Visit note: line builder for solar module plants

The customer supplies complete glass-handling stations to module makers. They need a floor-mounted six-axis heavy arm with a vacuum fork. It lifts printed back glass off a roller conveyor. Other stations will use the same arm with much heavier tools. They expect to take 1,000 a year.

**Handling**
- Payload 205 kg, tool included, centred up to 0.35 m in front of the tool flange.
- Reach 2.8 m, from the swing axis to the wrist centre.
- Swing of at least 300° in all.
- At least 80°/s on the three main axes and 100°/s on the wrist axes.
- Repeatability 0.1 mm.
- Glass 2,272 x 1,128 x 2 mm, 13 kg. The grip must leave no marks, and loss of one vacuum circuit must not drop the sheet.

**Fitting in**
- Arm and fork together no more than 1,500 kg, for the plant's crane.
- Base with its connectors within 1,200 x 800 mm, mating plugs not counted.
- The floor plate has eight M24 threads on an 800 mm circle, in pairs 7.5° either side of the diagonals.
- Tool flange to ISO 9409-1, 160 mm circle, M12 threads.
- Their cabinet stays. It has 400 V drive outputs: three of 21 A (52 A for 3 s) and three of 8 A (20 A for 3 s). It also gives 24 V at 4 A for brakes, 24 V at 1 A for releasing them by hand, an RS-422 link with 24 V at 0.3 A, and tool signals with 24 V at 0.5 A.
- Compressed air at 6 bar.

**Plant conditions**
- Three shifts, with glass dust and splashed water. Gears and electrics need IP65.
- After a power cut the arm must hold its load and still know its position. A fitter at the arm must be able to free one axis at a time.

---

**1. What 205 kg does to the arm**

The payload weighs 205 x 9.81 = 2,011 N. I place the flange 215 mm from the wrist centre, so the load's lever there is 215 + 350 = 565 mm. That is 1,136 N m on bend and roll, and about 1,180 with the hand's own weight.

With the forearm level, the elbow sees 2,011 x 1.75 m = 3.5 kN m, plus an estimated 1.2 for forearm and wrist. At full forward lean the shoulder sees 2,011 x 3.02 m = 6.1 kN m, plus an estimated 6.2 for the arms. The glass weighs only 13 kg, so the heavy tools size the arm.

**2. Links that reach 2.8 m and still fold**

The shoulder stands 337 mm forward of the swing axis and 780 mm up. The lower arm is 1,280 mm long. The forearm is 1,182.5 mm long and lies 115 mm above the elbow. At the shoulder's limit of 85° this reaches 337 + 1,275 + 1,188 = 2,800 mm. With the axis at 320 mm it would fall 17 mm short. Those 17 mm add less than 0.2 kN m of tilt to the swing reducer's bearings, which take 34.

A straight lower arm in the forearm's plane would stop the forearm's rear end from swinging through. So the lower arm stands to the right and bows outward. The belt case, 146 mm wide on that side, then passes inside it.

**3. Half the shoulder load goes to springs**

Unaided, the shoulder motor would need 12,300 / (240 x 0.85) = 60 N m, or 36 A. The cabinet gives 21 A. A counterweight 0.5 m behind the axis would weigh about 1,400 kg and break the mass limit.

I use three nested springs of 60 N/mm together, in a shell that pivots behind the frame. They pull on the lower arm at a radius of 275 mm: 7.5 kN upright, and 25.5 kN at full lean. There they give 25.5 x 0.265 m = 6.8 kN m. The drive's worst share comes at mid-lean, and I estimate it at 6.7 kN m.

**4. Wrist motors behind the elbow**

Three 10 kg motors at the wrist would add 30 x 9.81 x 1.18 = 350 N m to an elbow that has about 200 to spare. Behind the elbow they help to balance the forearm.

Each drives through a 1:1 toothed belt into one of three shafts, one inside the other. Bend then takes one mitre pair. Turn takes a mitre pair, a belt in the tilt housing's leg and a second mitre pair. The neck needs to be only 78 mm thick. The price is coupling: rolling carries the two inner drives along, bending the turn drive too, and the controller must correct it.

**5. Motors and reducers**

All six reducers are bought cycloidal units. Their main bearings carry the next link. Only the bend axis has a further support, a ball bearing in the tilt housing's other leg.

| Axis | Need at rest, N m | Rated / peak, N m | Total ratio | Motor at rated torque | Top speed |
|---|---|---|---|---|---|
| Swing | none | 4,900 / 12,000 | 180 | 32 N m, 19.2 A | 100°/s |
| Shoulder | 6,700 | 7,000 / 16,000 | 240 | 34 N m, 20.6 A | 90°/s |
| Elbow | 4,700 | 4,900 / 12,000 | 200 | 29 N m, 17.3 A | 90°/s |
| Roll | 1,180 | 1,263 / 2,500 | 129 | 11.5 N m, 7.7 A | 170°/s |
| Bend | 1,180 | 1,263 / 2,500 | 150 | 9.9 N m, 6.6 A | 120°/s |
| Turn | none, load on axis | 625 / 1,500 | 105 | 7.0 N m, 4.7 A | 190°/s |

The motors give 35 N m (axes 1 to 3) and 12 N m (axes 4 to 6) without end.

- Two reducers cannot take the tilt of the elbow's full 12,000 N m. Roll would see an estimated 5.7 kN m against 5.0. Turn sees 2,011 x 0.395 m = 0.8 kN m at rest and would see about 2.1, against 1.6. The controller must therefore ramp the arm more gently: with 0.5 s to the elbow's full speed, they see about 3.4 and 1.2.
- Twelve M16 screws of class 12.9 on a 220 mm circle hold the lower arm by friction: 12 x 130 kN x 0.15 x 0.11 m = 26 kN m, against 16 at peak.

**6. Hollow iron links**

Base, frame, both arms, wrist, tilt housing, cradle and balancer shell are ductile iron sand castings. Aluminium has under half the stiffness and would need larger sections. Welded steel would need many formed plates for the bowed arm, and 1,000 a year pays for patterns. Both arms have 10 mm walls and 2° of draft, and the harness climbs inside the lower arm. The shoulder drum stands on a closed, cored foot with a 20 mm root fillet.

**7. Cables through a turning base**

An outside loop would sweep the floor around the base. Instead the harness rises through the swing axis, in an acetal liner with a 92 mm bore. Some 1,300 mm of it, loose in the base and the liner, takes up the swing. An off-centre motor with a 24:96 gear pair keeps the centre free.

The hose to the fork hangs in a 1,900 mm loop. With the fork on, the controller limits roll to ±135°, bend to ±85° and turn to ±180°. This keeps the hose slack and the 2 m beam clear of the upper arm.

**8. A sheet held twice**

Five slotted aluminium tines on a closed cross beam carry ten non-marking 70 mm cups. A closed frame would need a second 2 m beam at the tips of the tines, where its weight loads the wrist most. Two ejectors serve five cups each, spread over all the tines. At 75 kPa on a 60 mm circle, five cups hold 5 x 212 = 1,060 N. The sheet weighs 128 N. On edge it needs a friction of 128 / 1,060 = 0.12 at rest, and more in motion.

**9. When the power fails**

Every motor has a spring-applied brake. The six draw 3.9 A of the 4 A available. Six guarded buttons on the frame release one brake each, at 0.8 A at most. A board beside them reads the resolvers and counts turns from a cell.

The buttons live on the cabinet's 24 V, so in a power cut a pinned person would stay pinned. Each arm therefore needs a sealed 24 V battery case of 2 Ah, on a charger beside the cell. It isn't in the model yet. The fitter turns off the cabinet's main switch, draws its plug from the arm's power socket and puts in the case's plug, which feeds only the buttons. One brake at 0.8 A can then be held open for 2 / 0.8 = 2.5 hours. A freed axis may drop, so the arm must be slung first.

**How the pieces are made**
- Large castings: sand cast, then milled and bored. Belt case: gravity die cast in aluminium.
- Shafts, pins, bushes and seal carriers: turned or cut from tube and bar. Bearing seats on shafts are ground.
- Swing gears: hobbed, case-hardened and ground.
- Boxes, lids and adapter plates: laser-cut, then bent or welded where needed.
- Beam and tines: sawn extrusions. Gaskets: die-cut foam.
- Bought: motors, reducers, bearings, seals, belts, pulleys, mitre gears, valves, ejectors and cups.

**Order of assembly and service**
1. Bolt the swing reducer and its wheel to the base, then the frame, from below.
2. Fit sump cover, cable tube, seals, shoulder reducer and motors.
3. Hang the lower arm, then the upper arm with its elbow drive.
4. Fit the roll drive to the upper arm. Build the wrist on the bench, slide its shafts through the roll drive and bolt it on.
5. Fit belt case, belts and wrist motors. Slotted slides tension the belts, and two lids give access to them later.
6. Close the balancer in a press and pin it in.
7. Fit connector box, fork, harness, boards and covers. Fill with oil and grease, and set the axes to zero.

**Check against the brief**
- Payload 205 kg at 0.35 m: within the wrist's rated torques by calculation. Shoulder and elbow aren't shown: they have only about 4% in hand, on estimated link masses that must be worked out before release. The elbow's full peak torque would overload the bearings of the roll and turn reducers, so the buyer must say whether the cabinet can hold the gentler ramp. To be tested.
- Reach: met, 2,800 mm.
- Swing: met, 340° against 300°.
- Speed: met, 90°/s at the slowest main axis against 80, and 120°/s at the slowest wrist axis against 100.
- Repeatability: to be tested. The frame alone may let the flange sway an estimated 1.8 mm at rated torque. The swing gears' play of 2 x 0.15 mm shifts the wrist by 0.3 / 144 / 45 x 2,800 = 0.13 mm, so they need a closer mesh.
- Glass: one circuit holds it level, by calculation. For wet, tilted glass the friction must be measured. Marking is to be tested.
- Mass: met, 1,320 kg of 1,500 by estimate.
- Base: met, 1,035 x 724 mm of 1,200 x 800, over sockets and drain cock.
- Floor plate, tool flange and air: met, with eight 26 mm holes to the plate's pattern, eleven M12 threads on 160 mm and a 10 mm hose union.
- Cabinet: 20.6 A of 21 and 7.7 A of 8 at rated torque, if the gearing is 85% efficient. To be tested. The valves take 0.13 A of the tool line's 0.5; the draw of switches and boards must be added up.
- IP65: not met yet. The wrist motors need shaft seals, and the belt case needs sealing at its lids, motor plate and motor slides; then it is to be tested.
- Three shifts: the life of gears, springs and cables must be worked out from the buyer's cycle.
- Power cut: one-axis release is met with the cabinet live, at 0.8 A of 1. With it dead, release stays open until the battery case is designed, and depends on a case that is kept charged and within reach. The suction valves must stay open without current, or only check valves hold the sheet. Holding and position memory are to be tested.
- Volume: the processes suit 1,000 a year. Not costed.

**Trade-offs I accept**
- The seals round the cable tube come out downward, so changing them means lifting the robot onto a stand.
- The fork's hose has no retractor and does not allow the bare wrist's full range.
- The two inner wrist shafts may whirl together at an estimated 4,200 rpm. They run at up to 3,325. The estimate counts on the neck's two bearings to hold them straight, so this stays open until a run at full speed shows that they stay calm.

design.py (build123d, millimetres) builds the pieces and their assembly, and ends with product, the parts list, where each made piece names the folder of its shop programs. Its other words: bodies: what moves as one, the first standing still; joins: how the copies of a body hold; joints: a tree, each at 0 in the pose drawn; loops: pins that close a linkage; couples: gears, screws, belts and cables; springs: their two ends; order: each copy with the way it comes from, and how far; show: about six seconds of the product at work; stands: false if it is held, hung or bolted down; mounted: what a wall, door or bench holds; prop: only held or worked on; yearly: how many are made in a year; spec: the ratings, loads, sizes and flows of such a product; drives: what moves each axis; tools: tool points with their payload; unit: two parts of one bought reducer or screw; harnesses: wires and cables with their ends, holds and runs, cut to length. Part 1 of 6:

FILE: design.py
"""Six-axis heavy arm, 205 kg at 2.8 m, with a vacuum fork for solar glass.

Each link is built in a frame of its own: x forward, y to the robot's left, z up, with the lower arm upright and the upper arm level.
Outlines are corners (u, v) or (u, v, radius) seen along an axis: X shows (y, z), Y shows (x, z) and Z shows (x, y).
Profiles are corners (radius, level). Skins are rows (u0, v0, u1, v1, half thickness, fullness) across the parting plane.
"""
from bisect import bisect
from functools import cache
from itertools import accumulate
from math import acos, asin, atan2, copysign, cos, degrees, dist, pi, radians, sin, sqrt, tan
from typing import NamedTuple

from build123d import *


WAYS = {"+X": (1, 0, 0), "-X": (-1, 0, 0), "+Y": (0, 1, 0), "-Y": (0, -1, 0), "+Z": (0, 0, 1), "-Z": (0, 0, -1)}
PITCH = {3: 0.5, 4: 0.7, 5: 0.8, 6: 1, 8: 1.25, 10: 1.5, 12: 1.75, 16: 2, 20: 2.5}  # ISO 261, coarse
CLEARANCE = {3: 3.4, 4: 4.5, 5: 5.5, 6: 6.6, 8: 9, 10: 11, 12: 13.5, 16: 17.5}  # ISO 273, medium
HEAD = {3: 5.5, 4: 7, 5: 8.5, 6: 10, 8: 13, 10: 16, 12: 18, 16: 24}  # ISO 4762
HEX_KEY = {3: 2.5, 4: 3, 5: 4, 6: 5, 8: 6, 10: 8, 12: 10, 16: 14}
CLINCH = {4: (5.4, 7.9, 2), 5: (6.4, 8.7, 2), 6: (8.7, 11, 4)}  # self-clinching nuts: shank, body, height
WASHERS = {8: (8.4, 16, 1.6), 16: (17, 50, 3)}  # ISO 7089, ISO 7093
LOCK_WASHERS = {5: (5.3, 10, 0.6), 6: (6.4, 11, 0.7), 8: (8.4, 15, 0.8)}  # DIN 6798
KEYS = {5: (5, 3, 2.3), 8: (7, 4, 3.3), 10: (8, 5, 3.3), 12: (8, 5, 3.3)}  # DIN 6885-1, by width: height, depth in the shaft, depth in the hub
COUNTERBORE = {4: 8, 5: 10, 6: 11, 8: 15, 10: 18, 12: 20, 16: 26}
LEAD_IN, PLAY, DRAFT = 0.5, 0.04, 2
RAMP = 20  # degrees, where an O-ring enters its bore
SNUG, PRESS, TIGHT = 0.01, 0.03, 0.04  # interference of small bearing seats, of hubs and of large bearing seats
SLIP = 0.03  # a ground shaft is so much under size where hubs and floating bearings slide on
CENTRE = (0, 0)
CUT, FLIP = Mode.SUBTRACT, Rot(180, 0, 0)


def point(axis, level, spot=CENTRE):
    u, v = spot[:2]
    return Vector({"X": (level, u, v), "Y": (u, level, v), "Z": (u, v, level)}[axis[-1]])


def facing(way, level=0, spot=CENTRE, toward=None):
    """The place at that level and spot whose z points the given way."""
    return Plane(point(way, level, spot), WAYS[toward or ("+Y" if way[1] == "X" else "+X")], WAYS[way]).location


def polar(radius, angle, about=CENTRE):
    return about[0] + radius * cos(radians(angle)), about[1] + radius * sin(radians(angle))


def ring(count, circle, about=CENTRE, start=None):
    """Spots on a bolt circle, half a step off the axes unless a start is given."""
    return [polar(circle / 2, (180 / count if start is None else start) + 360 * k / count, about) for k in range(count)]


def grid(us, vs, about=CENTRE):
    return [(about[0] + u, about[1] + v) for u in us for v in vs]


def oblong(u0, v0, u1, v1, radius=0):
    return [(u0, v0, radius), (u1, v0, radius), (u1, v1, radius), (u0, v1, radius)]


def patch(spot, width, height, radius=0):
    return oblong(spot[0] - width / 2, spot[1] - height / 2, spot[0] + width / 2, spot[1] + height / 2, radius)


def seat_for(pilot):
    """A milled seat is larger than its pilot by the width of tolerance IT9. Seats that centre a gear have the pilot's own size, H7."""
    return round(pilot + 0.02 * pilot ** (1 / 3), 2)


class Holes(NamedTuple):
    """Like holes in a face that looks the given way. Tapped and clear holes are named by their screw."""
    kind: str  # tapped, clear, plain or reamed
    size: float
    depth: float
    way: str
    level: float
    spots: list
    sink: float = 0  # depth of the counterbore or spot face
    sink_d: float = 0
    fine: float = 0  # pitch of a fine thread
    slant: Location = Location()  # carries a pattern onto a slanted face
    tip: float = 0  # depth of the drill's point in a blind hole

    @property
    def d(self):
        return CLEARANCE[self.size] if self.kind == "clear" else self.size

    @property
    def pitch(self):
        return self.fine or PITCH[self.size]

    @property
    def counterbore(self):
        return self.sink_d or COUNTERBORE[self.size]

    @property
    def drilled(self):
        return self.depth + 3 * self.pitch if self.kind == "tapped" else self.depth

    @property
    def mouths(self):
        return [self.slant * facing(self.way, self.level, spot) for spot in self.spots]

    @property
    def seats(self):
        return [mouth * Pos(0, 0, -self.sink) for mouth in self.mouths]


class Bore(NamedTuple):
    """A stepped bore (diameter, depth), with a chamfer at its mouth, or a ramp of some length for an O-ring."""
    way: str
    level: float
    steps: list
    spot: tuple = CENTRE
    ramp: float = 0

    @property
    def lead_in(self):
        """Its width and its depth."""
        return (self.ramp * tan(radians(RAMP)), self.ramp) if self.ramp else (LEAD_IN, LEAD_IN)

    @property
    def mouth(self):
        return facing(self.way, self.level, self.spot)

    @property
    def floor(self):
        return self.mouth * Pos(0, 0, -self.steps[0][1])


class Stop(NamedTuple):
    """A buffer on the flank of a cast horn. Its face lies beside a ray from the axis, and looks anticlockwise (side 1) or clockwise (-1)."""
    about: tuple
    angle: float
    beside: float
    reach: float
    side: int
    level: float
    draft: float = 0

    def flank(self, along=0, behind=0):
        return polar(self.beside - self.side * (BUFFER_HEIGHT + behind), self.angle + 90, polar(self.reach + along, self.angle, self.about))

    @property
    def tap(self):
        slant = Pos(point("Y", self.level, self.flank())) * Rot(0, -self.angle, 0) * Rot(self.side * self.draft, 0, 0)
        return Holes("tapped", BUFFER_STUD[0], BUFFER_STUD[1] + 3, "+Z" if self.side > 0 else "-Z", 0, [CENTRE], slant=slant)


def horn(stops, root=0):
    """The outline between two buffers; a root reaches further toward the axis."""
    one, other = ([stop.flank(-BUFFER_D / 2 - root), stop.flank(BUFFER_D / 2), stop.flank(BUFFER_D / 2, stop.tap.depth)] for stop in stops)
    return one + other[::-1]


def zero_seat(way, level, spot):
    """A seat for a pin of the mastering gauge. Those on the two sides of a joint lie in one plane when the axis stands at zero."""
    return Holes("reamed", 6, 6, way, level, [spot], tip=1.7)


def grease_port(way, level, spot, depth, sink=0):
    return Holes("tapped", GREASE_PLUG, depth, way, level, [spot], sink, GREASE_FACE, GREASE_PITCH)


class Motor(NamedTuple):
    side: float
    length: float
    flange: float
    pilot: float
    circle: float
    screw: int
    shaft: float
    reach: float
    key: float
    sockets: str
    rated: tuple  # N m and A without end
    peak: tuple  # the same for three seconds
    cord: float = 0  # of the O-ring on its pilot
    collar: float = 0  # level of the shaft's shoulder


class Reducer(NamedTuple):
    """Levels count from the back of the case's flange toward the output. Bolts are (count, circle, size)."""
    d: float
    pilot: float
    body: float
    hub: float
    rear: float
    flange: float
    front: float
    out: float
    case_bolts: tuple
    hub_bolts: tuple
    sun: float
    crank: float
    sink: float = 0
    through: bool = False
    cap: float = 0
    bearing: tuple = ()  # of an input gear that no motor carries: bore, outside, width
    journals: tuple = ()  # the levels at which these bearings begin

    def level(self, share):
        return round(share * (self.rear + self.out)) - self.rear

    @property
    def case_holes(self):
        count, circle, size = self.case_bolts
        return Holes("clear", size, self.flange, "+Z", self.flange, ring(count, circle), self.sink)

    @property
    def hub_holes(self):
        count, circle, size = self.hub_bolts
        if self.through:
            return Holes("clear", size, self.out - self.level(0.11), "-Z", self.level(0.11), ring(count, circle))
        return Holes("tapped", size, 2 * size - 1, "+Z", self.out, ring(count, circle))


# ---- Axes
SHOULDER = (337, 780)
LOWER_ARM, ELBOW_OFFSET, FOREARM, HAND = 1280, 115, 1182.5, 215
ELBOW, ROLL_AXIS = (0, LOWER_ARM), (0, ELBOW_OFFSET)
POSE = {"swing": 0, "shoulder": 18, "elbow": -2.5, "roll": -12, "bend": -73.5, "turn": -66.5}
RANGE = {"swing": (-170, 170), "shoulder": (-65, 85), "elbow": (-180, 70), "roll": (-300, 300), "bend": (-130, 130), "turn": (-360, 360)}
# With the fork on, the controller holds the wrist to these limits: its beam stays clear of the upper arm, and its hose slack
FORK_RANGE = {"roll": (-135, 135), "bend": (-85, 85), "turn": (-180, 180)}
RATIO = {"swing": 45, "shoulder": 240, "elbow": 200, "roll": 129, "bend": 150, "turn": 105}

# ---- Bought drives and standard parts
# Reducers 1 to 3 run in oil. Reducers 4 to 6, the mitre gears and the balancer are packed with grease.
# Each of the wrist's three rooms has a plug at either end: fresh grease goes in at one, and drives the spent out at the other.
MAIN_MOTOR = Motor(side=180, length=320, flange=20, pilot=114.3, circle=200, screw=12, shaft=35, reach=79, key=10, sockets="+X", rated=(35, 21), peak=(88, 52), cord=2)
WRIST_MOTOR = Motor(side=130, length=230, flange=14, pilot=110, circle=145, screw=8, shaft=24, reach=91, key=8, sockets="-Z", rated=(12, 8), peak=(29, 20), collar=11)
EFFICIENCY = 0.85  # of the gearing at its rated torque
TORQUES = {"swing": (4900, 12000), "shoulder": (7000, 16000), "elbow": (4900, 12000), "roll": (1263, 2500), "bend": (1263, 2500), "turn": (625, 1500)}  # rated and peak
SOCKET_BACK, SOCKET_APART, SOCKET_HEIGHT, POWER_SOCKET, SIGNAL_SOCKET = 32, 32, 14, 24, 18  # M23 and M17 receptacles
REDUCER_1 = Reducer(524, 440, 470, 400, 10, 22, 108, 120, (24, 496, 12), (9, 360, 16), sun=140, crank=116, through=True, cap=464, bearing=(140, 175, 18), journals=(4, 102))
REDUCER_2 = Reducer(395, 353, 353, 300, 55, 30, 88, 103, (24, 374, 12), (12, 220, 16), sun=30, crank=72)
REDUCER_3 = Reducer(325, 284, 284, 240, 50, 28, 72, 85, (24, 302, 10), (12, 170, 16), sun=30, crank=60)
REDUCER_4 = Reducer(236, 204, 204, 180, 30, 66, 68, 78, (16, 222, 8), (12, 146, 10), sun=44, crank=50, sink=42, bearing=(40, 62, 12), journals=(-18,))
REDUCER_5 = Reducer(228, 190, 190, 170, 4, 18, 64, 72, (16, 210, 8), (12, 146, 10), sun=44, crank=42, through=True, bearing=(40, 62, 12), journals=(4, 54))
REDUCER_6 = Reducer(198, 160, 160, 140, 20, 22, 23, 28, (12, 178, 8), (12, 120, 8), sun=15, crank=34, sink=9, bearing=(15, 32, 9), journals=(-15, 13))
BEARINGS = {"6002": (15, 32, 9), "6202": (15, 35, 11), "6006": (30, 55, 13), "6906": (30, 47, 9), "6009": (45, 75, 16), "6815": (75, 95, 10), "6822": (110, 140, 16),
            "22208": (40, 80, 28), "NA4907": (35, 55, 20)}
NEEDLE_BUSH = (15, 21, 12)  # HK1512
TUBE_SEAL, INPUT_SEAL, ROLL_SEAL, CROSS_SEAL, SEAL_PRESS, CAP_WIDTH = (110, 130, 12), (40, 62, 7), (58, 72, 8), (15, 26, 7), 0.3, 8  # DIN 3760
SEAL_CONE, INPUT_CONE, ROD_CONE = (5, 7), 11, (5, 5)  # cones that lead a shaft into a lip: so much smaller, so long
INPUT_HUB = 50
REDUCER_CORD, REDUCER_GROOVE, MOTOR_GROOVE = 3, -5.5, 3.5  # O-rings, ISO 3601
REDUCER_RAMP, MOTOR_RAMP, MOTOR_PILOT = 3, 2, 6
KEY, KEY_LENGTH = 5, 14  # DIN 6885 A
KEY_SUNK = KEYS[KEY][1]
BUFFER_D, BUFFER_HEIGHT, BUFFER_STUD, STOP_FACE = 50, 25, (10, 16), 48
NIPPLE, NIPPLE_STUD = 6, 5.5  # DIN 71412 A
FOAM, FOAM_SEATED, MEMBRANE, MEMBRANE_SEATED = 3, 2, 1, 0.8  # closed-cell EPDM and silicone sheet, as cut and as squeezed
PLUG, PLUG_PITCH, PLUG_LENGTH, PLUG_COLLAR, PLUG_FACE = 16, 1.5, 12, 21, 26  # DIN 908
GREASE_PLUG, GREASE_PITCH, GREASE_LENGTH, GREASE_COLLAR, GREASE_FACE = 10, 1, 7, 14, 16  # DIN 908, on its sealing ring
CLAMP_STUD, CLAMP_STEM, CLAMP_HEIGHT, CLAMP_WIDTH, POST_D, POST_LENGTH = 10, 16, 35, 20, 20, 65
BEARING_SHARES, SEAL_WIDTH, SPIDER, LUG_THICK = (0.15, 0.62), 6, (-9.5, -6.5), 1

# ---- Base
BASE_TOP, BASE_SOFFIT, BASE_RIM, FOOT_TOP, BASE_BACK = 215, 180, 12, 48, -400
BASE_BELL = [(0, BASE_RIM), (342, BASE_RIM), (337, 135, 20), (272, 200, 8), (270, BASE_TOP), (0, BASE_TOP)]
BASE_ROOM = [(0, 0), (328, 0), (323, 129, 14), (272, BASE_SOFFIT, 10), (0, BASE_SOFFIT)]
FOOT = [(300, 110), (360, 200, 30), (360, 275, 40), (275, 360, 40), (200, 360, 30), (110, 300)]
FOOT_PAD = [(322, 188, 20), (356, 222, 20), (356, 272, 38), (272, 356, 38), (222, 356, 20), (188, 322, 20)]
BASE_RIBS, BASE_RIB, RIB_FOOT, RIB_TOP = 24, oblong(262, -11, 326, 11, 7), 120, 196
TUNNEL, TUNNEL_TOP = oblong(BASE_BACK - 5.5, -135, -250, 135), 190
TUNNEL_ROOM, TUNNEL_CEILING = oblong(BASE_BACK - 40, -100, -240, 100), 160
ANCHOR_HOLES = Holes("plain", 26, FOOT_TOP, "+Z", FOOT_TOP, ring(4, 800, start=37.5) + ring(4, 800, start=52.5), 2, 48)  # for M24
GUIDE_HOLES = Holes("reamed", 20, FOOT_TOP, "-Z", 0, ring(2, 800, start=45))
BASE_SEAT = Bore("+Z", BASE_TOP, [(seat_for(REDUCER_1.pilot), BASE_TOP - BASE_SOFFIT)], ramp=REDUCER_RAMP)
BASE_TAPS = Holes("tapped", 12, 22, "+Z", BASE_TOP, REDUCER_1.case_holes.spots)
STOP_RADIUS, STOP_PIN_D, STOP_PIN_HEIGHT, STOP_BOSS, STOP_BOSS_DEPTH, DAMPER_D, DAMPER_BORE = 330, 45, 105, 76, 80, 61, 44
STOP_SEAT = Bore("+Z", BASE_TOP, [(STOP_PIN_D, 70)], (-STOP_RADIUS, 0))
STOP_SCREW = Holes("tapped", 8, 20, "+Y", STOP_PIN_D / 2 + 20, [(-STOP_RADIUS, BASE_TOP - 10)])
SUMP_D, SUMP_FACE, SUMP_BOTTOM, SUMP_TOP, SUMP_SPIGOT = 474, 190, 178, 193, REDUCER_1.pilot - 0.1
SUMP_SEAT = Bore("-Z", BASE_SOFFIT, [(SUMP_D + 2, SUMP_FACE - BASE_SOFFIT)])
SUMP_TAPS = Holes("tapped", 6, 16, "-Z", SUMP_FACE, ring(12, 458))
SUMP_HOLES = Holes("clear", 6, SUMP_FACE - SUMP_BOTTOM, "-Z", SUMP_BOTTOM, SUMP_TAPS.spots)
# The seal housing is centred on the tube by its bearing, and then screwed down. Its rim stands above the floor on which debris settles.
HOUSING_D, HOUSING_FLANGE, HOUSING_TOP, HOUSING_BOTTOM, HOUSING_LIP = 156, (196, 7), SUMP_TOP + 10, 158, (118, 3)
SUMP_HOLE, TUBE_BEARING = HOUSING_D + 1, HOUSING_TOP - BEARINGS["6822"][2]
TUBE_SEALS = [HOUSING_BOTTOM + HOUSING_LIP[1] + k * TUBE_SEAL[2] for k in range(2)]  # with grease between their lips
HOUSING_TAPS = Holes("tapped", 6, 10.5, "-Z", SUMP_BOTTOM, ring(8, 178))
HOUSING_HOLES = Holes("clear", 6, HOUSING_FLANGE[1], "-Z", SUMP_BOTTOM - HOUSING_FLANGE[1], HOUSING_TAPS.spots)
DRAIN_TAP = Holes("tapped", PLUG, SUMP_TOP - SUMP_BOTTOM, "-Z", SUMP_BOTTOM, [(0, 190)], fine=PLUG_PITCH)
DRAIN_PORT = Holes("tapped", PLUG, 20, "+Y", 340, [(0, 70)], fine=PLUG_PITCH)
UNION_HEIGHT, COCK_STEM, COCK_HEIGHT, DRAIN_BORE = 22, 36, 24, 8
BASE_ZERO = zero_seat("-Y", -271, (0, 208))
BASE_POST_TAP = Holes("tapped", CLAMP_STUD, BASE_TOP - BASE_SOFFIT + 3, "+Z", BASE_TOP, [(-252, 0)])
TRAY_D, TRAY_WEEP, TRAY_WEEPS = 682, 8, ring(6, 600, start=0)
TRAY_TAPS = Holes("tapped", 5, 10, "-Z", BASE_RIM, ring(6, 669))
BOX_TAPS = Holes("tapped", 8, 18, "-X", BASE_BACK, grid((-115, 115), (55, 160)))

# ---- Connector box
# The box is welded tight. Lid and plates close on foam gaskets, the sockets on their own seals, and the harness leaves by a gland.
SHEET, BEND_RADIUS = 3, 3
BOX_BACK, BOX_HALF, BOX_FLOOR, BOX_WALL_TOP, BOX_RIM, RIM_WIDTH = -641, 260, 20, 214, 220, 20
LID = oblong(BOX_BACK, -BOX_HALF, BASE_BACK, BOX_HALF, 2)
BOX_MOUTH = oblong(BOX_BACK + RIM_WIDTH, RIM_WIDTH - BOX_HALF, BASE_BACK - RIM_WIDTH, BOX_HALF - RIM_WIDTH, 8)
BOX_MIDDLE = 118
POWER_AT, BLANK_AT, PLATE_SIZE, PLATE_WINDOW = (0, BOX_MIDDLE), (168, BOX_MIDDLE), (156, 172), (116, 142)
LINK_AT, TOOL_AT, AIR_AT, EARTH_AT = (-125, 150), (-125, 70), (-200, 120), (-215, 55)
LINK_D, TOOL_D, AIR_D, AIR_BORE = 25, 16, 20, 8
GLAND_AT, GLAND_BORE = (0, 90), 36
PLATE_SCREWS = grid((-68, 68), (-76, 76))
INSERT_SIZE, INSERT_SCREWS, INSERT_MODULE = (36, 112), grid((-16, 16), (-65, 65)), 14.7  # size 24 B bulkhead housing, with a frame for six modules
LID_TAPS = Holes("tapped", 5, BOX_RIM - BOX_WALL_TOP, "+Z", BOX_RIM, grid((BOX_BACK + 11, BASE_BACK - 11), range(-248, 249, 124)) + grid([(BOX_BACK + BASE_BACK) / 2], (-248, 248)))
BOX_HOLES = BOX_TAPS._replace(kind="clear", depth=SHEET, level=BASE_BACK - SHEET)
BOX_BACK_NUTS = Holes("plain", CLINCH[5][0], SHEET, "-X", BOX_BACK, [(u + at[0], v + at[1]) for at in (POWER_AT, BLANK_AT) for u, v in PLATE_SCREWS])
EARTH_NUT = Holes("plain", CLINCH[6][0], SHEET, "+X", BOX_BACK + SHEET, [EARTH_AT])
FLOOR_NUTS = EARTH_NUT._replace(way="+Z", level=BOX_FLOOR + SHEET, spots=grid((-580,), (130, 165, 200)))
INSERT_NUTS = Holes("plain", CLINCH[4][0], SHEET, "+Z", SHEET, INSERT_SCREWS)

# ---- Swing gears
MODULE, WHEEL_TEETH, PINION_TEETH, GEAR_WIDTH, BACKLASH, GEAR_LEVEL = 3, 96, 24, 30, 0.15, 342
MOTOR_1_ANGLE = 133
MOTOR_1_AT = polar(MODULE * (WHEEL_TEETH + PINION_TEETH) / 2, MOTOR_1_ANGLE)
WHEEL_BORE, WHEEL_KEY, SWING_HOLLOW = 136, 12, 116
TUBE_D, TUBE_BORE, TUBE_COLLAR, TUBE_LENGTH, TUBE_SEAT, TUBE_TRACK = 112, 100, 120, 250, 27, 50
LINER_BORE, LINER_TOP = 92, 10

# ---- Frame
FRAME_FOOT = BASE_TOP + REDUCER_1.out
SKIRT, DECK, DECK_PAD, MOTOR_1_FACE, GEAR_ROOF, TAIL_TOP = FRAME_FOOT - 8, 400, 405, 420, 378, 440
TURNTABLE = [(0, SKIRT), (262, SKIRT), (263, 358, 4), (277, 366, 6), (278, DECK), (0, DECK)]
WHEEL_ROOM, PINION_ROOM = 308, 92
BAY_D, BAY_ROOF, BAYS = 84, 372, ring(REDUCER_1.hub_bolts[0], 344, start=MOTOR_1_ANGLE)[1:]  # cored out between the bolts
FRAME_FACE, FRAME_CHEEK, MOTOR_2_FACE, POCKET_FACE = 70, 74, 215, 240
SHOULDER_DRUM = [(0, FRAME_FACE), (204, FRAME_FACE), (206, FRAME_CHEEK - 1), (225, FRAME_CHEEK - 1, 6), (225, 178, 22), (176, 196, 14),
                 (170, MOTOR_2_FACE - 4, 6), (156, MOTOR_2_FACE - 4, 5), (152, 192, 4), (0, 192)]
# The foot of the drum is a closed box, with the pocket as a second cell beside it and a buttress along the bolt circle
FOOT_REAR, FOOT_FRONT, UPRIGHT_BACK, UPRIGHT_EDGE, ROOT_FILLET = 15, 262, 190, 14, 20
SILL, POCKET_FRONT, POCKET_TOP, POCKET_BACK = DECK + 28, 215, 692, POCKET_FACE - 2
FOOTPRINT = [(FOOT_REAR, FRAME_CHEEK, UPRIGHT_EDGE), (185, FRAME_CHEEK, 24), (185, -120, 16), (219, -120, 16), (219, FRAME_CHEEK, 24), (FOOT_FRONT, FRAME_CHEEK, UPRIGHT_EDGE),
             (FOOT_FRONT, UPRIGHT_BACK, UPRIGHT_EDGE), (POCKET_FRONT, UPRIGHT_BACK, 24), (POCKET_FRONT, POCKET_BACK, 6), (FOOT_REAR, POCKET_BACK, 6)]
FOOT_SIDE = [(-130, DECK), (POCKET_FACE, DECK), (POCKET_FACE, 585), (FRAME_CHEEK + 30, 585), (-25, 455, 150), (-130, DECK + 22)]
UPRIGHT = [(FOOT_REAR, DECK), (FOOT_FRONT, DECK), (FOOT_FRONT, DECK + 45, 50), (495, 622, 20), (337, 900, 30), (119, 780, 30), (119, POCKET_TOP, 20), (FOOT_REAR, POCKET_TOP, 25)]
FOOT_CELL, FOOT_CELL_SIDES, CORE_HOLE, CORE_HOLE_AT = [(218, DECK, 10), (240, DECK, 10), (240, 458, 60), (366, 560, 12), (218, 590, 12)], (98, 164), 40, (272, 530)
CORE_BEAD = [(0, UPRIGHT_BACK), (46, UPRIGHT_BACK), (32, UPRIGHT_BACK + 10, 8), (0, UPRIGHT_BACK + 10)]
APRON, APRON_SOFFIT = [(60, 20), (284, 20), (284, 196, 40), (226, 260, 40), (60, 260)], 350
POCKET_BOX = [(FOOT_REAR, SILL, 20), (POCKET_FRONT, SILL, 20), (POCKET_FRONT, 585, 40), (150, POCKET_TOP, 25), (FOOT_REAR, POCKET_TOP, 25)]
POCKET = [(32, SILL + 17, 20), (198, SILL + 17, 20), (198, 580, 30), (140, POCKET_TOP - 17, 20), (32, POCKET_TOP - 17, 20)]
POCKET_FLOOR, GROMMET_AT, GROMMET_SEAT, GROMMET_BORE = 98, (115, 488), 63, 24
WELL_FILLET, WELL_BACK = 16, POCKET_BACK - 20  # behind its sill the pocket is cored down to the deck
WELL = [(POCKET[0][0], POCKET_FLOOR), (POCKET[1][0], POCKET_FLOOR), (POCKET[1][0], 160, 60), (160, WELL_BACK, 30), (POCKET[0][0], WELL_BACK, 40)]
COVER_FACE = POCKET_FACE + FOAM_SEATED
COVER_TAPS = Holes("tapped", 6, 14, "+Y", POCKET_FACE, [(28, 441), (202, 441), (206, 575), (143, 682), (28, 679), (23, 560)])
BALANCER_Y, BALANCER_DIP, BALANCER_SPAN, BALANCER_LEVER = -100, 4, 760, 275
PIVOT = polar(BALANCER_SPAN, 180 + BALANCER_DIP, SHOULDER)
CRADLE_AT = (PIVOT[0], BALANCER_Y)
TAIL = [(-120, -240), (-505, -222, 45), (-505, 22, 45), (-240, 115), (-190, -60)]
TAIL_SIDE = [(-100, 340), (-285, 340, 60), (-520, 378), (-520, DECK), (-100, DECK)]
TAIL_PAD, TAIL_END = patch(CRADLE_AT, 118, 224, 40), -502
CRADLE_BOLTS = grid((-24, 24), (-62, 0, 62))
TAIL_HOLES = Holes("clear", 16, TAIL_TOP - 355, "-Z", 355, [(CRADLE_AT[0] + u, CRADLE_AT[1] + v) for u, v in CRADLE_BOLTS], 30)
STOP_LUG, STOP_LUG_FOOT = oblong(256, -25, 356, 25, 6), 270
CHIN_END, CHIN_ROOT = -15, 140
SHOULDER_STOPS = [Stop(SHOULDER, -56.5, 0, 256, 1, 11), Stop(SHOULDER, -115.5, 108, 230, -1, 11)]  # met 1.5 degrees past the range
FRAME_SEAT_1 = Bore("-Z", SKIRT, [(REDUCER_1.cap, FRAME_FOOT - SKIRT)])
FRAME_TAPS_1 = Holes("tapped", 16, 28, "-Z", FRAME_FOOT, ring(*REDUCER_1.hub_bolts[:2], start=MOTOR_1_ANGLE + 20))
TUBE_BORE_SEAT = Bore("+Z", DECK_PAD, [(TUBE_D, TUBE_SEAT)])
MOTOR_1_SEAT = Bore("+Z", MOTOR_1_FACE, [(MAIN_MOTOR.pilot, 8), (84, MOTOR_1_FACE - GEAR_ROOF)], MOTOR_1_AT, MOTOR_RAMP)
MOTOR_1_TAPS = Holes("tapped", 12, 24, "+Z", MOTOR_1_FACE, ring(4, MAIN_MOTOR.circle, MOTOR_1_AT, MOTOR_1_ANGLE + 45))
FRAME_SEAT_2 = Bore("-Y", FRAME_FACE, [(REDUCER_2.pilot, REDUCER_2.rear + 2)], SHOULDER, REDUCER_RAMP)
OIL_ROOM_2 = [(0, FRAME_FACE - 1), (REDUCER_2.pilot / 2 - 4, FRAME_FACE - 1), (REDUCER_2.pilot / 2 - 7, 169, 15), (0, 169)]
FRAME_TAPS_2 = Holes("tapped", 12, 24, "-Y", FRAME_FACE, ring(*REDUCER_2.case_bolts[:2], SHOULDER))
MOTOR_2_SEAT = Bore("+Y", MOTOR_2_FACE, [(MAIN_MOTOR.pilot, 50)], SHOULDER, MOTOR_RAMP)
MOTOR_2_TAPS = Holes("tapped", 12, 24, "+Y", MOTOR_2_FACE, ring(4, MAIN_MOTOR.circle, SHOULDER))
FRAME_ZEROS = [zero_seat("-Y", -277.7, (0, 385)), zero_seat("-X", SHOULDER[0] - SHOULDER_DRUM[3][0], (140, SHOULDER[1]))]
FRAME_EARTH = Holes("tapped", 6, 13, "+Z", DECK, [(95, 10)], 1, 22)
DECK_CLAMP_TAP = Holes("tapped", CLAMP_STUD, 18, "+Z", DECK, [(40, -165)], 1, 22)
CHEEK_CLAMP_TAP = Holes("tapped", CLAMP_STUD, 22, "-Y", FRAME_CHEEK, [(55, 632)], 1, 22)
BOX_CLAMP_TAP = Holes("tapped", CLAMP_STUD, 20, "+Z", POCKET_TOP, [(55, 190)])
OIL_PLUGS_1 = Holes("tapped", PLUG, 26, "+Z", DECK, [polar(120, 215), polar(120, 325)], 1, PLUG_FACE, PLUG_PITCH)
OIL_PLUGS_2 = Holes("tapped", PLUG, 31, "+Y", 192, [polar(134, a, SHOULDER) for a in (90, 270)], 1, PLUG_FACE, PLUG_PITCH)

# ---- Boards on the pocket cover
BOARD, STANDOFF = 1.6, 12
MEASURE_AT, MEASURE_SIZE, MEASURE_HOLES = (143, 515), (100, 124), grid((-44, 44), (-56, 56))
BRAKE_AT, BRAKE_SIZE, BRAKE_HOLES = (63, 540), (52, 170), grid((-20, 20), (-79, 0, 79))
BUTTONS, BUTTON_D, BUTTON_HOLE = [(-10, v) for v in (62, 40, 18, -18, -40, -62)], 10, 10.6
HATCH_AT, HATCH_SIZE, HATCH_WINDOW, HATCH_SCREWS = (145, 510), (64, 70), (36, 50), grid((-25, 25), (0,))
GUARD_SIZE, GUARD_WINDOW, GUARD_THICK, GUARD_SCREWS = (36, 184), (18, 144), 6, grid((0,), (-84, 84))
GUARD_AT = (BRAKE_AT[0] + BUTTONS[0][0], BRAKE_AT[1])
STANDOFF_TAPS = Holes("tapped", 3, SHEET, "-Y", COVER_FACE, [(at[0] + u, at[1] + v) for at, spots in ((MEASURE_AT, MEASURE_HOLES), (BRAKE_AT, BRAKE_HOLES)) for u, v in spots])
HATCH_NUTS = Holes("plain", CLINCH[4][0], SHEET, "+Y", COVER_FACE + SHEET, [(HATCH_AT[0] + u, HATCH_AT[1] + v) for u, v in HATCH_SCREWS])
GUARD_NUTS = HATCH_NUTS._replace(spots=[(GUARD_AT[0] + u, GUARD_AT[1] + v) for u, v in GUARD_SCREWS])

# ---- Cradle and balancer, about the pivot with x along the rod
CRADLE_FOOT, LUG_IN, LUG_OUT = TAIL_TOP - PIVOT[1], 170, 222
CRADLE_HALF = [(176, -10, 216, -10, 46, 4), (174, -65, 218, -85, 54, 4), (162, -124, 198, -158, 58, 4), (115, -164, 135, -208, 56, 4), (58, -182, 65, -228, 52, 4)]
CRADLE_SKIN = CRADLE_HALF + [(0, -186, 0, -230, 50, 4)] + [(-a, b, -c, d, e, f) for a, b, c, d, e, f in reversed(CRADLE_HALF)]
CRADLE_STEM = [(-102, CRADLE_FOOT, 102, CRADLE_FOOT, 50, 4), (-92, -250, 92, -250, 42, 4), (-100, -205, 100, -205, 40, 4)]
CRADLE_WINDOW = oblong(-50, CRADLE_FOOT + 42, 50, -220, 10)
CRADLE_LUG = [(0, LUG_IN - 2), (60, LUG_IN + 5, 5), (60, LUG_OUT - 4, 5), (46, LUG_OUT - 1), (45, LUG_OUT), (0, LUG_OUT)]
KEEPER_D, KEEPER_THICK, KEEPER_SPIGOT, KEEPER_DEPTH, KEEPER_ROOM, TRUNNION_BEARING = 88, 6, 56, 24, (44, -2), 173
CRADLE_SEATS = [Bore(way, side * LUG_OUT, [(KEEPER_SPIGOT, 28), (55 - TIGHT, LUG_OUT - TRUNNION_BEARING), (48, LUG_OUT - LUG_IN + 2)]) for way, side in (("+Y", 1), ("-Y", -1))]
KEEPER_HOLES = Holes("clear", 6, KEEPER_THICK, "+Z", KEEPER_THICK, ring(4, 74))
KEEPER_TAPS = [Holes("tapped", 6, 13, seat.way, seat.level, KEEPER_HOLES.spots) for seat in CRADLE_SEATS]
KEEPER_NIPPLE = Holes("tapped", NIPPLE, KEEPER_THICK + 2, "+Z", KEEPER_THICK, [CENTRE])
CRADLE_TAPS = Holes("tapped", 16, 29, "-Z", CRADLE_FOOT, CRADLE_BOLTS)
SHELL_BACK, SHELL_WALL, SHELL_NOSE, SHELL_D, SHELL_BORE, SHELL_MOUTH, SHELL_BOSS = -270, 375, 405, 270, 256, 250, 166
SHELL = [(0, SHELL_BACK), (149, SHELL_BACK), (149, SHELL_BACK + 28, 5), (SHELL_D / 2, SHELL_BACK + 46, 10), (SHELL_D / 2, SHELL_WALL + 14, 14), (52, SHELL_NOSE - 6), (50, SHELL_NOSE), (0, SHELL_NOSE)]
SHELL_ROOM = [(0, SHELL_BACK), (SHELL_MOUTH / 2 - 3, SHELL_BACK), (SHELL_MOUTH / 2 - 3, SHELL_BACK + 9), (SHELL_BORE / 2, SHELL_BACK + 15), (SHELL_BORE / 2, SHELL_WALL, 3), (0, SHELL_WALL)]
TRUNNION = [(0, 120), (52, 120), (42, SHELL_BOSS), (0, SHELL_BOSS)]
LIFTING_LUG, LIFTING_HOLE = oblong(85, -9, 145, 9, 6), Holes("plain", 18, 20, "+Y", 10, [(115, 156)])
ROD_D, ROD_BORE, ROD_HOLLOW, GUIDE_D, GUIDE_LENGTH, GUIDE_RING_D = 55, 30, 350, 25, 365, 70
SHELL_SEAT = Bore("-X", SHELL_BACK, [(SHELL_MOUTH, 14)])
GUIDE_SEAT = Bore("+X", SHELL_NOSE, [(GUIDE_RING_D, SHELL_NOSE - SHELL_WALL)])
TRUNNION_SEATS = [Bore(way, side * SHELL_BOSS, [(BEARINGS["NA4907"][0] - TIGHT, 31)]) for way, side in (("+Y", 1), ("-Y", -1))]
SHELL_TAPS = Holes("tapped", 10, 20, "-X", SHELL_BACK, [polar(138, a + b) for a in (0, 90, 180, 270) for b in (-18, 0, 18)])
END_COVER_D, END_COVER_THICK, CAP_D, CAP_THICK = 296, 14, 140, 8
END_COVER_HOLES = Holes("clear", 10, END_COVER_THICK, "+Z", END_COVER_THICK, SHELL_TAPS.spots)
CAP_TAPS = Holes("tapped", 8, 22, "+Z", END_COVER_THICK, ring(4, 116, start=0))
CAP_HOLES = Holes("clear", 8, CAP_THICK, "+Z", CAP_THICK, CAP_TAPS.spots)
PISTON_D, PISTON_RIM, PISTON_THICK, PISTON_SEAT, ROD_HEAD, EYE_THREAD, ROD_PITCH = 248, 10, 24, 56, (64, 6), 30, 2
EYE_STUD, THREAD_RELIEF, COVER_SPIGOT, GUIDE_HEAD, GUIDE_BUSH = 34, 4, 8, (34, 4), (25, 32, 25)
TRUNNION_D, TRUNNION_CAP, PIN_HEAD, EYE_SPACER, TRUNNION_SPACER = 35, 52, 4, (40.2, 50, 10.5), (35.2, 41, TRUNNION_BEARING - SHELL_BOSS)
WIPER = (ROD_D, GUIDE_RING_D, 7)
EYE_D, EYE_THICK, EYE_NECK, EYE_WIDTH = 104, 40, 75, 56
EYE_SEAT = Bore("+Z", 20, [(80 - TIGHT, 34), (72, 40)])
EYE_NIPPLE = Holes("tapped", NIPPLE, 13, "+X", EYE_D / 2, [CENTRE], slant=Rot(0, 0, -130))
EYE_TAP = Holes("tapped", EYE_THREAD, 44, "-X", -EYE_NECK, [CENTRE], fine=ROD_PITCH)
ROD_LENGTH = BALANCER_SPAN - BALANCER_LEVER - EYE_NECK - SHELL_BACK - 10
SPRINGS = {"outer": (23, 246, 9.5), "inner": (19, 194, 12.2), "core": (15, 150, 16)}  # wire, outside, active coils
SPRING_FREE = 750  # together 60 N/mm: 7.5 kN upright, and 25.5 kN at the end of the stroke, where the wires see 44 % of their strength

# ---- Lower arm
LOWER_WALL, HUB_2_RIM, HUB_3_RIM, HUB_2_BACK, HUB_3_BACK = 10, 35, -152, -65, -230
LOWER_SKIN = [(5, 218, 5, -218, 218, 2), (-55, 226, -85, -214, 213, 2), (-102, 256, -195, -192, 203, 2.2), (-130, 305, -297, -122, 188, 2.7),
              (-148, 365, -352, 40, 170, 3.5), (-163, 445, -378, 265, 152, 4.3), (-182, 585, -396, 520, 136, 4.8), (-205, 790, -405, 780, 125, 5),
              (-220, 960, -401, 1005, 123, 4.8), (-226, 1058, -374, 1195, 131, 3.9), (-221, 1098, -324, 1352, 147, 2.8),
              (-211, 1112, -266, 1430, 161, 2.2), (-199, 1114, -199, 1446, 166, 2)]
HUB_2 = [(0, HUB_2_RIM), (225, HUB_2_RIM), (225, 2, 5), (208, -8), (0, -8)]
HUB_3 = [(0, HUB_3_RIM), (172, HUB_3_RIM), (172, -200, 5), (156, -208), (0, -208)]
HUB_2_RECESS, HUB_2_FLOOR, HUB_2_HOLE, HUB_2_OPENING = 406, -25, 160, 250
HUB_3_RECESS, HUB_3_FLOOR, HUB_3_HOLE, HUB_3_OPENING = 324, -197, 116, 200
ELBOW_FACE = -120
HUB_2_SEAT = Bore("+Y", HUB_2_FLOOR, [(seat_for(REDUCER_2.hub), HUB_2_FLOOR - FRAME_FACE + REDUCER_2.out)])
HUB_3_SEAT = Bore("+Y", HUB_3_FLOOR, [(seat_for(REDUCER_3.hub), HUB_3_FLOOR - ELBOW_FACE + REDUCER_3.out)], ELBOW)
HUB_2_HOLES = Holes("clear", 16, FRAME_FACE - REDUCER_2.out - HUB_2_BACK, "-Y", HUB_2_BACK, ring(*REDUCER_2.hub_bolts[:2]))
HUB_3_HOLES = Holes("clear", 16, ELBOW_FACE - REDUCER_3.out - HUB_3_BACK, "-Y", HUB_3_BACK, ring(*REDUCER_3.hub_bolts[:2], ELBOW))
HUB_2_POST = HUB_2_HOLES._replace(kind="tapped", size=CLAMP_STUD, spots=[(0, 100)])
LOWER_EARTH = Holes("tapped", 6, 12, "-Y", HUB_2_BACK, [(100, 0)])
HUB_3_POST = HUB_3_HOLES._replace(kind="tapped", size=CLAMP_STUD, spots=[(0, LOWER_ARM - 72)])
EAR_AT, EAR_GAP, EAR_THICK, EAR_PIN_D = polar(BALANCER_LEVER, 180 + BALANCER_DIP), 50, 26, 40
EAR = [(-150, 105), (EAR_AT[0] - 44, EAR_AT[1] + 28, 40), (EAR_AT[0] - 44, EAR_AT[1] - 28, 40), (-130, -125)]
EAR_FACE = BALANCER_Y + EAR_GAP / 2 + EAR_THICK - 3
EAR_SEAT = Bore("+Y", EAR_FACE, [(EAR_PIN_D, EAR_GAP + 2 * EAR_THICK)], EAR_AT)
SHOULDER_LUG = [(-42, 210), (-24, 298, 20), (24, 298, 20), (42, 210)]
FRONT_LUG = [(140, 163), (222, 160, 8), (*polar(272, 30), 3), polar(210, 30)]
REAR_LUG = [(-205, -40), (-250, -74, 8), (-254, -99, 3), (-184, -101.5)]
ELBOW_LUG = [(-30, LOWER_ARM - 160), (-13.5, LOWER_ARM - 216, 4), (8, LOWER_ARM - 216, 8), (34, LOWER_ARM - 160)]
ELBOW_FRONT_LUG = [polar(165, -23.5, ELBOW), (*polar(216, -23.5, ELBOW), 3), (190, LOWER_ARM - 106, 8), (124, LOWER_ARM - 110)]
LOWER_ZEROS = [zero_seat("-X", -HUB_2[1][0], (20, 0)), zero_seat("-Z", ELBOW_LUG[1][1], (0, HUB_3_RIM - STOP_FACE / 2))]
LOWER_WINDOWS, LOWER_WINDOW = [(0, 620), (0, 900)], (64, 120)
LOWER_BOSSES = Holes("tapped", 12, 16, "-Y", -410, grid((-50, 50), (590, 730)) + [(0, 330), (0, 980)])
BOSS_D = 34

# ---- Upper arm, about the elbow
ARM_WALL, ARM_BACK, ARM_FRONT, MOTOR_3_FACE, OIL_WALL = 10, -180, FOREARM - 400, 120, (-52, -38)
ARM_SKIN = [(ARM_BACK, 15, ARM_BACK, 212, 96, 3), (-80, -25, -80, 216, 106, 3), (70, -62, 70, 213, 112, 2.8), (250, -62, 250, 213, 112, 2.6),
            (440, -38, 440, 218, 111, 2.3), (620, -12, 620, 225, 112, 2.1), (ARM_FRONT - 20, 1, ARM_FRONT - 20, 229, 114, 2)]
ARM_COLLAR = [(0, ARM_FRONT - 46), (108, ARM_FRONT - 46), (121, ARM_FRONT - 30, 5), (121, ARM_FRONT), (0, ARM_FRONT)]
ELBOW_DRUM = [(0, ELBOW_FACE), (163, ELBOW_FACE), (166, 0), (165, 22, 40), (124, 100, 30), (121, MOTOR_3_FACE), (0, MOTOR_3_FACE)]
ELBOW_ROOM = [(0, OIL_WALL[1]), (152, OIL_WALL[1], 10), (152, 20, 30), (116, 88, 10), (0, 88)]
OIL_ROOM_3 = [(0, ELBOW_FACE - 10), (REDUCER_3.pilot / 2 - 3, ELBOW_FACE - 10), (REDUCER_3.pilot / 2 - 6, OIL_WALL[0] - 3, 8), (0, OIL_WALL[0] - 3)]
ARM_ROOM_ENDS, ARM_BACK_CORE, ARM_FRONT_CORE = (ARM_BACK + 28, ARM_FRONT - 44), 102, 190
ARM_PADS, ARM_PAD_TOP, ARM_PAD_SIZE = (-30, 340), 240, (64, 90)
HORN_MIDDLE, HORN_END, HORN_DRAFT = HUB_3_RIM - STOP_FACE / 2, -202, 1.2
ELBOW_STOPS = [Stop(CENTRE, 105, -74, 186, 1, HORN_MIDDLE, HORN_DRAFT), Stop(CENTRE, 48, 0, 202, -1, HORN_MIDDLE, HORN_DRAFT)]
UPPER_ZEROS = [zero_seat("-Z", -163.6, (0, -100)), zero_seat("+Z", ELBOW_OFFSET + ARM_COLLAR[3][0], (ARM_FRONT - 11, 0))]
UPPER_EARTH = Holes("tapped", 6, 12, "+Y", MOTOR_3_FACE, [(0, 106)])
ARM_SEAT_3 = Bore("-Y", ELBOW_FACE, [(REDUCER_3.pilot, REDUCER_3.rear + 2)], ramp=REDUCER_RAMP)
SEAL_SEAT = Bore("-Y", OIL_WALL[0] - 3, [(INPUT_SEAL[1], INPUT_SEAL[2]), (48, OIL_WALL[1] - OIL_WALL[0] + 3)])
ARM_TAPS_3 = Holes("tapped", 10, 21, "-Y", ELBOW_FACE, REDUCER_3.case_holes.spots)
MOTOR_3_SEAT = Bore("+Y", MOTOR_3_FACE, [(MAIN_MOTOR.pilot, 32)], ramp=MOTOR_RAMP)
MOTOR_3_TAPS = Holes("tapped", 12, 23, "+Y", MOTOR_3_FACE, ring(4, MAIN_MOTOR.circle))
ARM_SEAT_4 = Bore("+X", ARM_FRONT, [(seat_for(REDUCER_4.pilot), 36)], ROLL_AXIS)
ARM_TAPS_4 = Holes("tapped", 8, 19, "+X", ARM_FRONT, ring(*REDUCER_4.case_bolts[:2], ROLL_AXIS))
ROLL_DUCT = Holes("plain", 6, 8, "+X", REDUCER_4.pilot / 2, [(0, -18)])  # through the reducer's pilot, behind its bearings
ROLL_INLET = grease_port("+Y", ARM_COLLAR[3][0], (ARM_FRONT + ROLL_DUCT.spots[0][1], ELBOW_OFFSET), 20, 1)
ROLL_OUTLET = grease_port("-X", -REDUCER_4.d / 2, (0, 57), 21, 1)  # in the reducer's case, behind its seal
ARM_BACK_SEAT = Bore("-X", ARM_BACK, [(110, 28)], ROLL_AXIS)
ARM_BACK_TAPS = Holes("tapped", 10, 19, "-X", ARM_BACK, ring(6, 150, ROLL_AXIS))
PAD_TAPS = Holes("tapped", 12, 18, "+Z", ARM_PAD_TOP, grid(ARM_PADS, (-26, 26)))
RIGHT_CLAMP_TAPS = Holes("tapped", CLAMP_STUD, 16, "-Y", ELBOW_FACE, [(290, 122), (420, 122)])
LEFT_CLAMP_TAPS = Holes("tapped", CLAMP_STUD, 16, "+Y", MOTOR_3_FACE, [(330, 60), (130, 150)])
ELBOW_PLUG = Holes("tapped", PLUG, 36, "-Z", -166, [(0, -58)], 4, PLUG_FACE, PLUG_PITCH)
ELBOW_FILLER = Holes("tapped", PLUG, 66, "-Z", -136, [(110, -61)], 28, PLUG_FACE, PLUG_PITCH)  # fill and level, with the forearm raised

# ---- Belt drives behind the elbow
BELT_PITCH, BELT_WIDTH, BELT_THICK, PULLEY_WIDTH, ARM_PULLEY_TEETH, WRIST_PULLEY_TEETH, BELT_CENTRES = 5, 15, 2, 20, 48, 36, 162.5  # 5MGT
CASE_FLOOR, CASE_RIM, CASE_SPIGOT, MOTOR_PLATE = ARM_BACK - 16, ARM_BACK - 100, 5, 15
PLATE_FACE, SLIDE_SIZE, SLIDE_THICK = CASE_RIM - MOTOR_PLATE, (130, 186), 10
WRIST_MOTOR_FACE = PLATE_FACE - SLIDE_THICK
BELT_ANGLES, SLIDE_ANGLES = (244, 296, 8), (0, 0, 90)
WRIST_MOTORS = [polar(BELT_CENTRES, a, ROLL_AXIS) for a in BELT_ANGLES]
# A belt passes between the floor and the end of a motor's shaft, so it is hung after the motor is in.
BELT_PASS, PULLEY_GAP, MOTOR_HUB, ROLL_HUB, BEND_HUB, TURN_HUB = 18, 2, (40, 16), 62, (46, 9), (30, 6)
BELT_STEP = PULLEY_WIDTH + PULLEY_GAP
PULLEY_LEVELS = [CASE_FLOOR - BELT_PASS - k * BELT_STEP for k in range(3)]
BEND_BEARING, TURN_BEARING, END_FLOAT = PULLEY_LEVELS[0] - PULLEY_WIDTH, PULLEY_LEVELS[1] - PULLEY_WIDTH - BEND_HUB[1], 1  # the levels of their backs
CASE_BOTTOM = -112
CASE = [(-146, CASE_BOTTOM - 5, 30), (146, CASE_BOTTOM - 5, 30), (242, 40, 40), (242, 194, 32), (60, 222, 80), (-84, 222, 50), (-146, 60, 60)]
CASE_ROOM = [(-126, -92, 20), (135, -92, 20), (222, 46, 25), (222, 177, 20), (58, 203, 60), (-71, 203, 35), (-126, 56, 45)]
CASE_SPIGOT_D = ARM_BACK_SEAT.steps[0][0] - 3 * PLAY
CASE_SEAT = Bore("-X", CASE_FLOOR, [(BEARINGS["6009"][1] - SNUG, BEARINGS["6009"][2]), (67, ARM_BACK + CASE_SPIGOT - CASE_FLOOR)], ROLL_AXIS)
CASE_HOLES = Holes("clear", 10, ARM_BACK - CASE_FLOOR, "-X", CASE_FLOOR, ARM_BACK_TAPS.spots, 6)
CASE_TAPS = Holes("tapped", 8, 20, "-X", CASE_RIM, [(-70, -102), (70, -102), (186, -30), (232, 115), (150, 198), (-20, 212), (-106, 136), (-136, -29)])

CASE_CLAMP_TAP = Holes("tapped", CLAMP_STUD, 23, "+Y", 242, [(ARM_BACK - 40, 80)], 2, 22)
PLATE_OUTLINE = [(-146, -128, 14), (146, -128, 14), (258, 60, 40), (258, 208, 14), *CASE[4:]]
PLATE_HOLES = Holes("clear", 8, MOTOR_PLATE, "-X", PLATE_FACE, CASE_TAPS.spots, 9)
BELT_TAKE_UP, PULLEY_WAY = 4, 100  # a wrist motor's slide moves so far either way on its slots
SLIDE_SLOTS = grid((-45, 45), (-78, 78))
SLIDE_TAPS = Holes("tapped", 8, SLIDE_THICK, "-Z", 0, ring(4, WRIST_MOTOR.circle))
PLATE_TAPS = Holes("tapped", 8, MOTOR_PLATE + 3, "-X", PLATE_FACE, [polar(v, a + 90, polar(u, a, spot)) for spot, a in zip(WRIST_MOTORS, SLIDE_ANGLES) for u, v in SLIDE_SLOTS])
BELT_LID_AT, BELT_LID_SIZE, BELT_WINDOW, BELT_LID_SCREWS = (-15, 135), (146, 126), (120, 100), grid((-66, 66), (-56, 56))
BELT_LID_TAPS = Holes("tapped", 5, MOTOR_PLATE, "-X", PLATE_FACE, [(BELT_LID_AT[0] + u, BELT_LID_AT[1] + v) for u, v in BELT_LID_SCREWS])
HAND_HOLE_AT, HAND_HOLE, HAND_LID_SIZE, HAND_LID_SCREWS = (CASE_FLOOR - 30, 0), (54, 190), (76, 222), grid((-26, 26), (-104, 104))
HAND_LID_TAPS = Holes("tapped", 5, 11, "-Z", CASE_BOTTOM, [(HAND_HOLE_AT[0] + u, v) for u, v in HAND_LID_SCREWS])

# ---- Wrist, about the wrist centre
NECK_FACE = ARM_FRONT - FOREARM + REDUCER_4.out
NECK_RIM, NECK_FLANGE, WRIST_RIGHT, WRIST_RIM, WRIST_FACE, WRIST_FLANGE = NECK_FACE - 6, -302, -62, 56, 50, 36
NECK_SKIN = [(-304, -61, -304, 61, 61, 2), (-265, -58, -265, 58, 56, 2.8), (-220, -56, -220, 56, 48, 3.4), (-170, -54, -170, 54, 39, 3.4),
             (-115, -52, -115, 52, 39, 3.4), (-65, -52, -65, 52, 39, 3.4), (-20, -52, -20, 52, 39, 3.4)]
NECK_D, NECK_ROOT, NECK_RELIEF = 200, 127, 6
NECK_DISC = [(0, NECK_RIM), (NECK_D / 2, NECK_RIM), (NECK_D / 2, NECK_FLANGE + 1), (NECK_ROOT / 2 - 4, NECK_FLANGE + NECK_RELIEF), (0, NECK_FLANGE + NECK_RELIEF)]
WRIST_BARREL = [(0, WRIST_RIGHT), (54, WRIST_RIGHT), (62, -48, 12), (62, WRIST_FLANGE - 1, 4), (94, WRIST_FLANGE, 4), (94, WRIST_RIM), (0, WRIST_RIM)]
NECK_SEAT = Bore("-X", NECK_RIM, [(seat_for(REDUCER_4.hub), NECK_FACE - NECK_RIM)])
NECK_BORE = Bore("-X", NECK_FACE, [(47 + 2 * SNUG, 248), (44, 285)])
NECK_HOLES = Holes("clear", 10, NECK_FLANGE - NECK_FACE, "+X", NECK_FLANGE, REDUCER_4.hub_holes.spots)
WRIST_SEAT = Bore("+Y", WRIST_RIM, [(REDUCER_5.hub, WRIST_RIM - WRIST_FACE)])
GEAR_ROOM, GEAR_ROOM_FLOOR = 100, -36
WRIST_TAPS = Holes("tapped", 10, 19, "+Y", WRIST_FACE, REDUCER_5.hub_holes.spots)
CARTRIDGE_D, CARTRIDGE_HEAD, CARTRIDGE_SPIGOT, CARTRIDGE_DEPTH = 75, 20, 48, 26
CARTRIDGE_HOLES = Holes("clear", 5, CARTRIDGE_HEAD, "+Z", CARTRIDGE_HEAD, ring(4, 59), 6)
CARTRIDGE_SEAT = Bore("-Y", WRIST_RIGHT, [(CARTRIDGE_SPIGOT, CARTRIDGE_DEPTH)])
CARTRIDGE_TAPS = Holes("tapped", 5, 13, "-Y", WRIST_RIGHT, CARTRIDGE_HOLES.spots)
WRIST_PLUG = Holes("tapped", PLUG, 18, "+Z", 62, [(0, -5)], 2, PLUG_FACE, PLUG_PITCH)
BEND_BUFFER = (30, 12)  # one on either side of the neck, met by the tilt housing's cone just past the range
BEND_STOPS = [Holes("plain", BEND_BUFFER[0], 8, way, side * NECK_SKIN[3][4], [(-147, 0)]) for way, side in (("+Z", 1), ("-Z", -1))]
WRIST_ZEROS = [zero_seat("+Z", NECK_D / 2, (NECK_FACE + 9, 0)), zero_seat("-Z", -WRIST_BARREL[4][0], (0, WRIST_FACE - 5))]
MITRES = {"long": (2, 32, 12, 30, 42, 72), "large": (2, 32, 12, 30, 42, 56), "small": (2, 22, 10, 15, 25, 32)}  # module, teeth, face, bore, hub, back
CROSS_SHAFT, CROSS_PULLEY = (14, 106), 86  # from the apex of the mitre pair
SHAFT_4 = (45, 35, BEND_BEARING + BEARINGS["6006"][2] + 2 * END_FLOAT - FOREARM, ARM_FRONT - FOREARM - REDUCER_4.rear - 6)  # outside, bore, back, front
SHAFT_5 = (30, 20.4, TURN_BEARING + BEARINGS["6202"][2] + END_FLOAT - FOREARM, -36)
SHAFT_6 = (15, 0, PULLEY_LEVELS[2] - PULLEY_WIDTH - TURN_HUB[1] - FOREARM, -14)
SHORT_SHAFT = (*SHAFT_6[:2], *CROSS_SHAFT)
KEY_INSET, SPACER, MITRE_SHIM, NECK_SLEEVE = 10, (15.1, 20, 4), (30.1, 35, 2), (46, 2)
THRUST_BEARING, THRUST_WASHER = (15.1, 28, 2), (15.1, 28, 1)  # AXK1528, AS1528
NEEDLE_LEVELS, BEND_KEY = (-88, -48), -63  # the key of the bend gear lies between the two needle bushes
STEADY, STEADY_LEVELS = (15.3, 20.6, 16), (-984, -536)  # greased bushes, which lift the whirling speed of the turn shaft to 9000 rpm

# ---- Tilt housing and turning disc
HEAD_SHAFT, HEAD_FACE, DRUM_IN, DRUM_OUT, LEG_IN, LEG_OUT, LEG_RADIUS, LEG_BLEND = (110, 0), 170, 58, 104, -66, -114, 58, 12
TILT_HEAD = [(0, 72), (16, 72), (101, 142, 10), (101, HEAD_FACE), (0, HEAD_FACE)]
TILT_DRUM = [(0, DRUM_IN), (115, DRUM_IN, 5), (115, DRUM_OUT), (0, DRUM_OUT)]
TILT_CHEEK = [(20, -110), (164, -62, 20), (165.5, 0), (164, 62, 20), (20, 110)]
TILT_BRIDGE = [(70, -12, 8), (106, -54, 20), (163, -54, 12), (164.5, 0), (163, 54, 12), (106, 54, 20), (70, 12, 8)]
TILT_DRAFT = [(DRUM_OUT - 7.5, -120), (DRUM_OUT - 4.5, 0), (DRUM_OUT - 7.5, 120), (LEG_OUT + 9.5, 120), (LEG_OUT + 6.5, 0), (LEG_OUT + 9.5, -120)]
TILT_RELIEF = [(0, WRIST_FLANGE - 4), (98, WRIST_FLANGE - 4, 5), (98, DRUM_IN), (0, DRUM_IN)]
DRUM_SEAT = Bore("+Y", DRUM_OUT, [(REDUCER_5.body, DRUM_OUT - DRUM_IN)])
DRUM_TAPS = Holes("tapped", 8, 20, "+Y", DRUM_OUT, REDUCER_5.case_holes.spots)
HEAD_SEAT = Bore("+X", HEAD_FACE, [(seat_for(REDUCER_6.pilot), REDUCER_6.rear + 0.3), (50, 83)])
HEAD_TAPS = Holes("tapped", 8, 16, "+X", HEAD_FACE, REDUCER_6.case_holes.spots)
HEAD_PORTS = [grease_port("+Z", 76, (HEAD_SHAFT[0] + 2, 0), 52, 24), grease_port("-Z", -TILT_HEAD[3][0], (147, 0), 20, 11)]  # sunk, to pass the neck at full bend
HEAD_DUCT = HEAD_PORTS[1]._replace(kind="plain", size=GREASE_PLUG - GREASE_PITCH, depth=45, sink=0)  # opens behind the reducer's rim
LEG_SEAT = Bore("-Y", LEG_OUT, [(95 + PLAY, 44), (88, LEG_IN - LEG_OUT)])
LEG_HEAD_SEAT = Bore("-Y", LEG_OUT, [(CARTRIDGE_D + 0.6, WRIST_RIGHT - LEG_OUT), (CARTRIDGE_SPIGOT, 104)], HEAD_SHAFT)
BELT_WAY, BELT_WAY_DEPTH = 68, 30
IDLER_AT, IDLER_THROW, IDLER_FOOT, IDLER_ROOM = (HEAD_SHAFT[0] / 2, 30), 2.5, (20, 3), 42
IDLER_TAP = Holes("tapped", 6, 11, "-Y", LEG_OUT + BELT_WAY_DEPTH, [(IDLER_AT[0] + IDLER_THROW, IDLER_AT[1])])
IDLER_LEVELS = [IDLER_FOOT[1] + k * BEARINGS["6002"][2] for k in range(2)]  # the back of the belt runs on two ball bearings side by side
IDLER_TOP = IDLER_LEVELS[-1] + BEARINGS["6002"][2]
ECCENTRIC_HOLE = Holes("clear", 6, IDLER_TOP, "+Z", IDLER_TOP, [(IDLER_THROW, 0)])
SPANNER_HOLE = Holes("plain", 2.5, 5, "+Z", IDLER_TOP, [(-4.5, 0)], tip=0.75)
TILT_ZEROS = [zero_seat("-Z", -TILT_DRUM[1][0], (0, DRUM_IN + 14)), zero_seat("+Z", TILT_HEAD[3][0], (HEAD_FACE - 11, 0))]
LEG_CARTRIDGE_TAPS = CARTRIDGE_TAPS._replace(spots=ring(4, 59, HEAD_SHAFT))
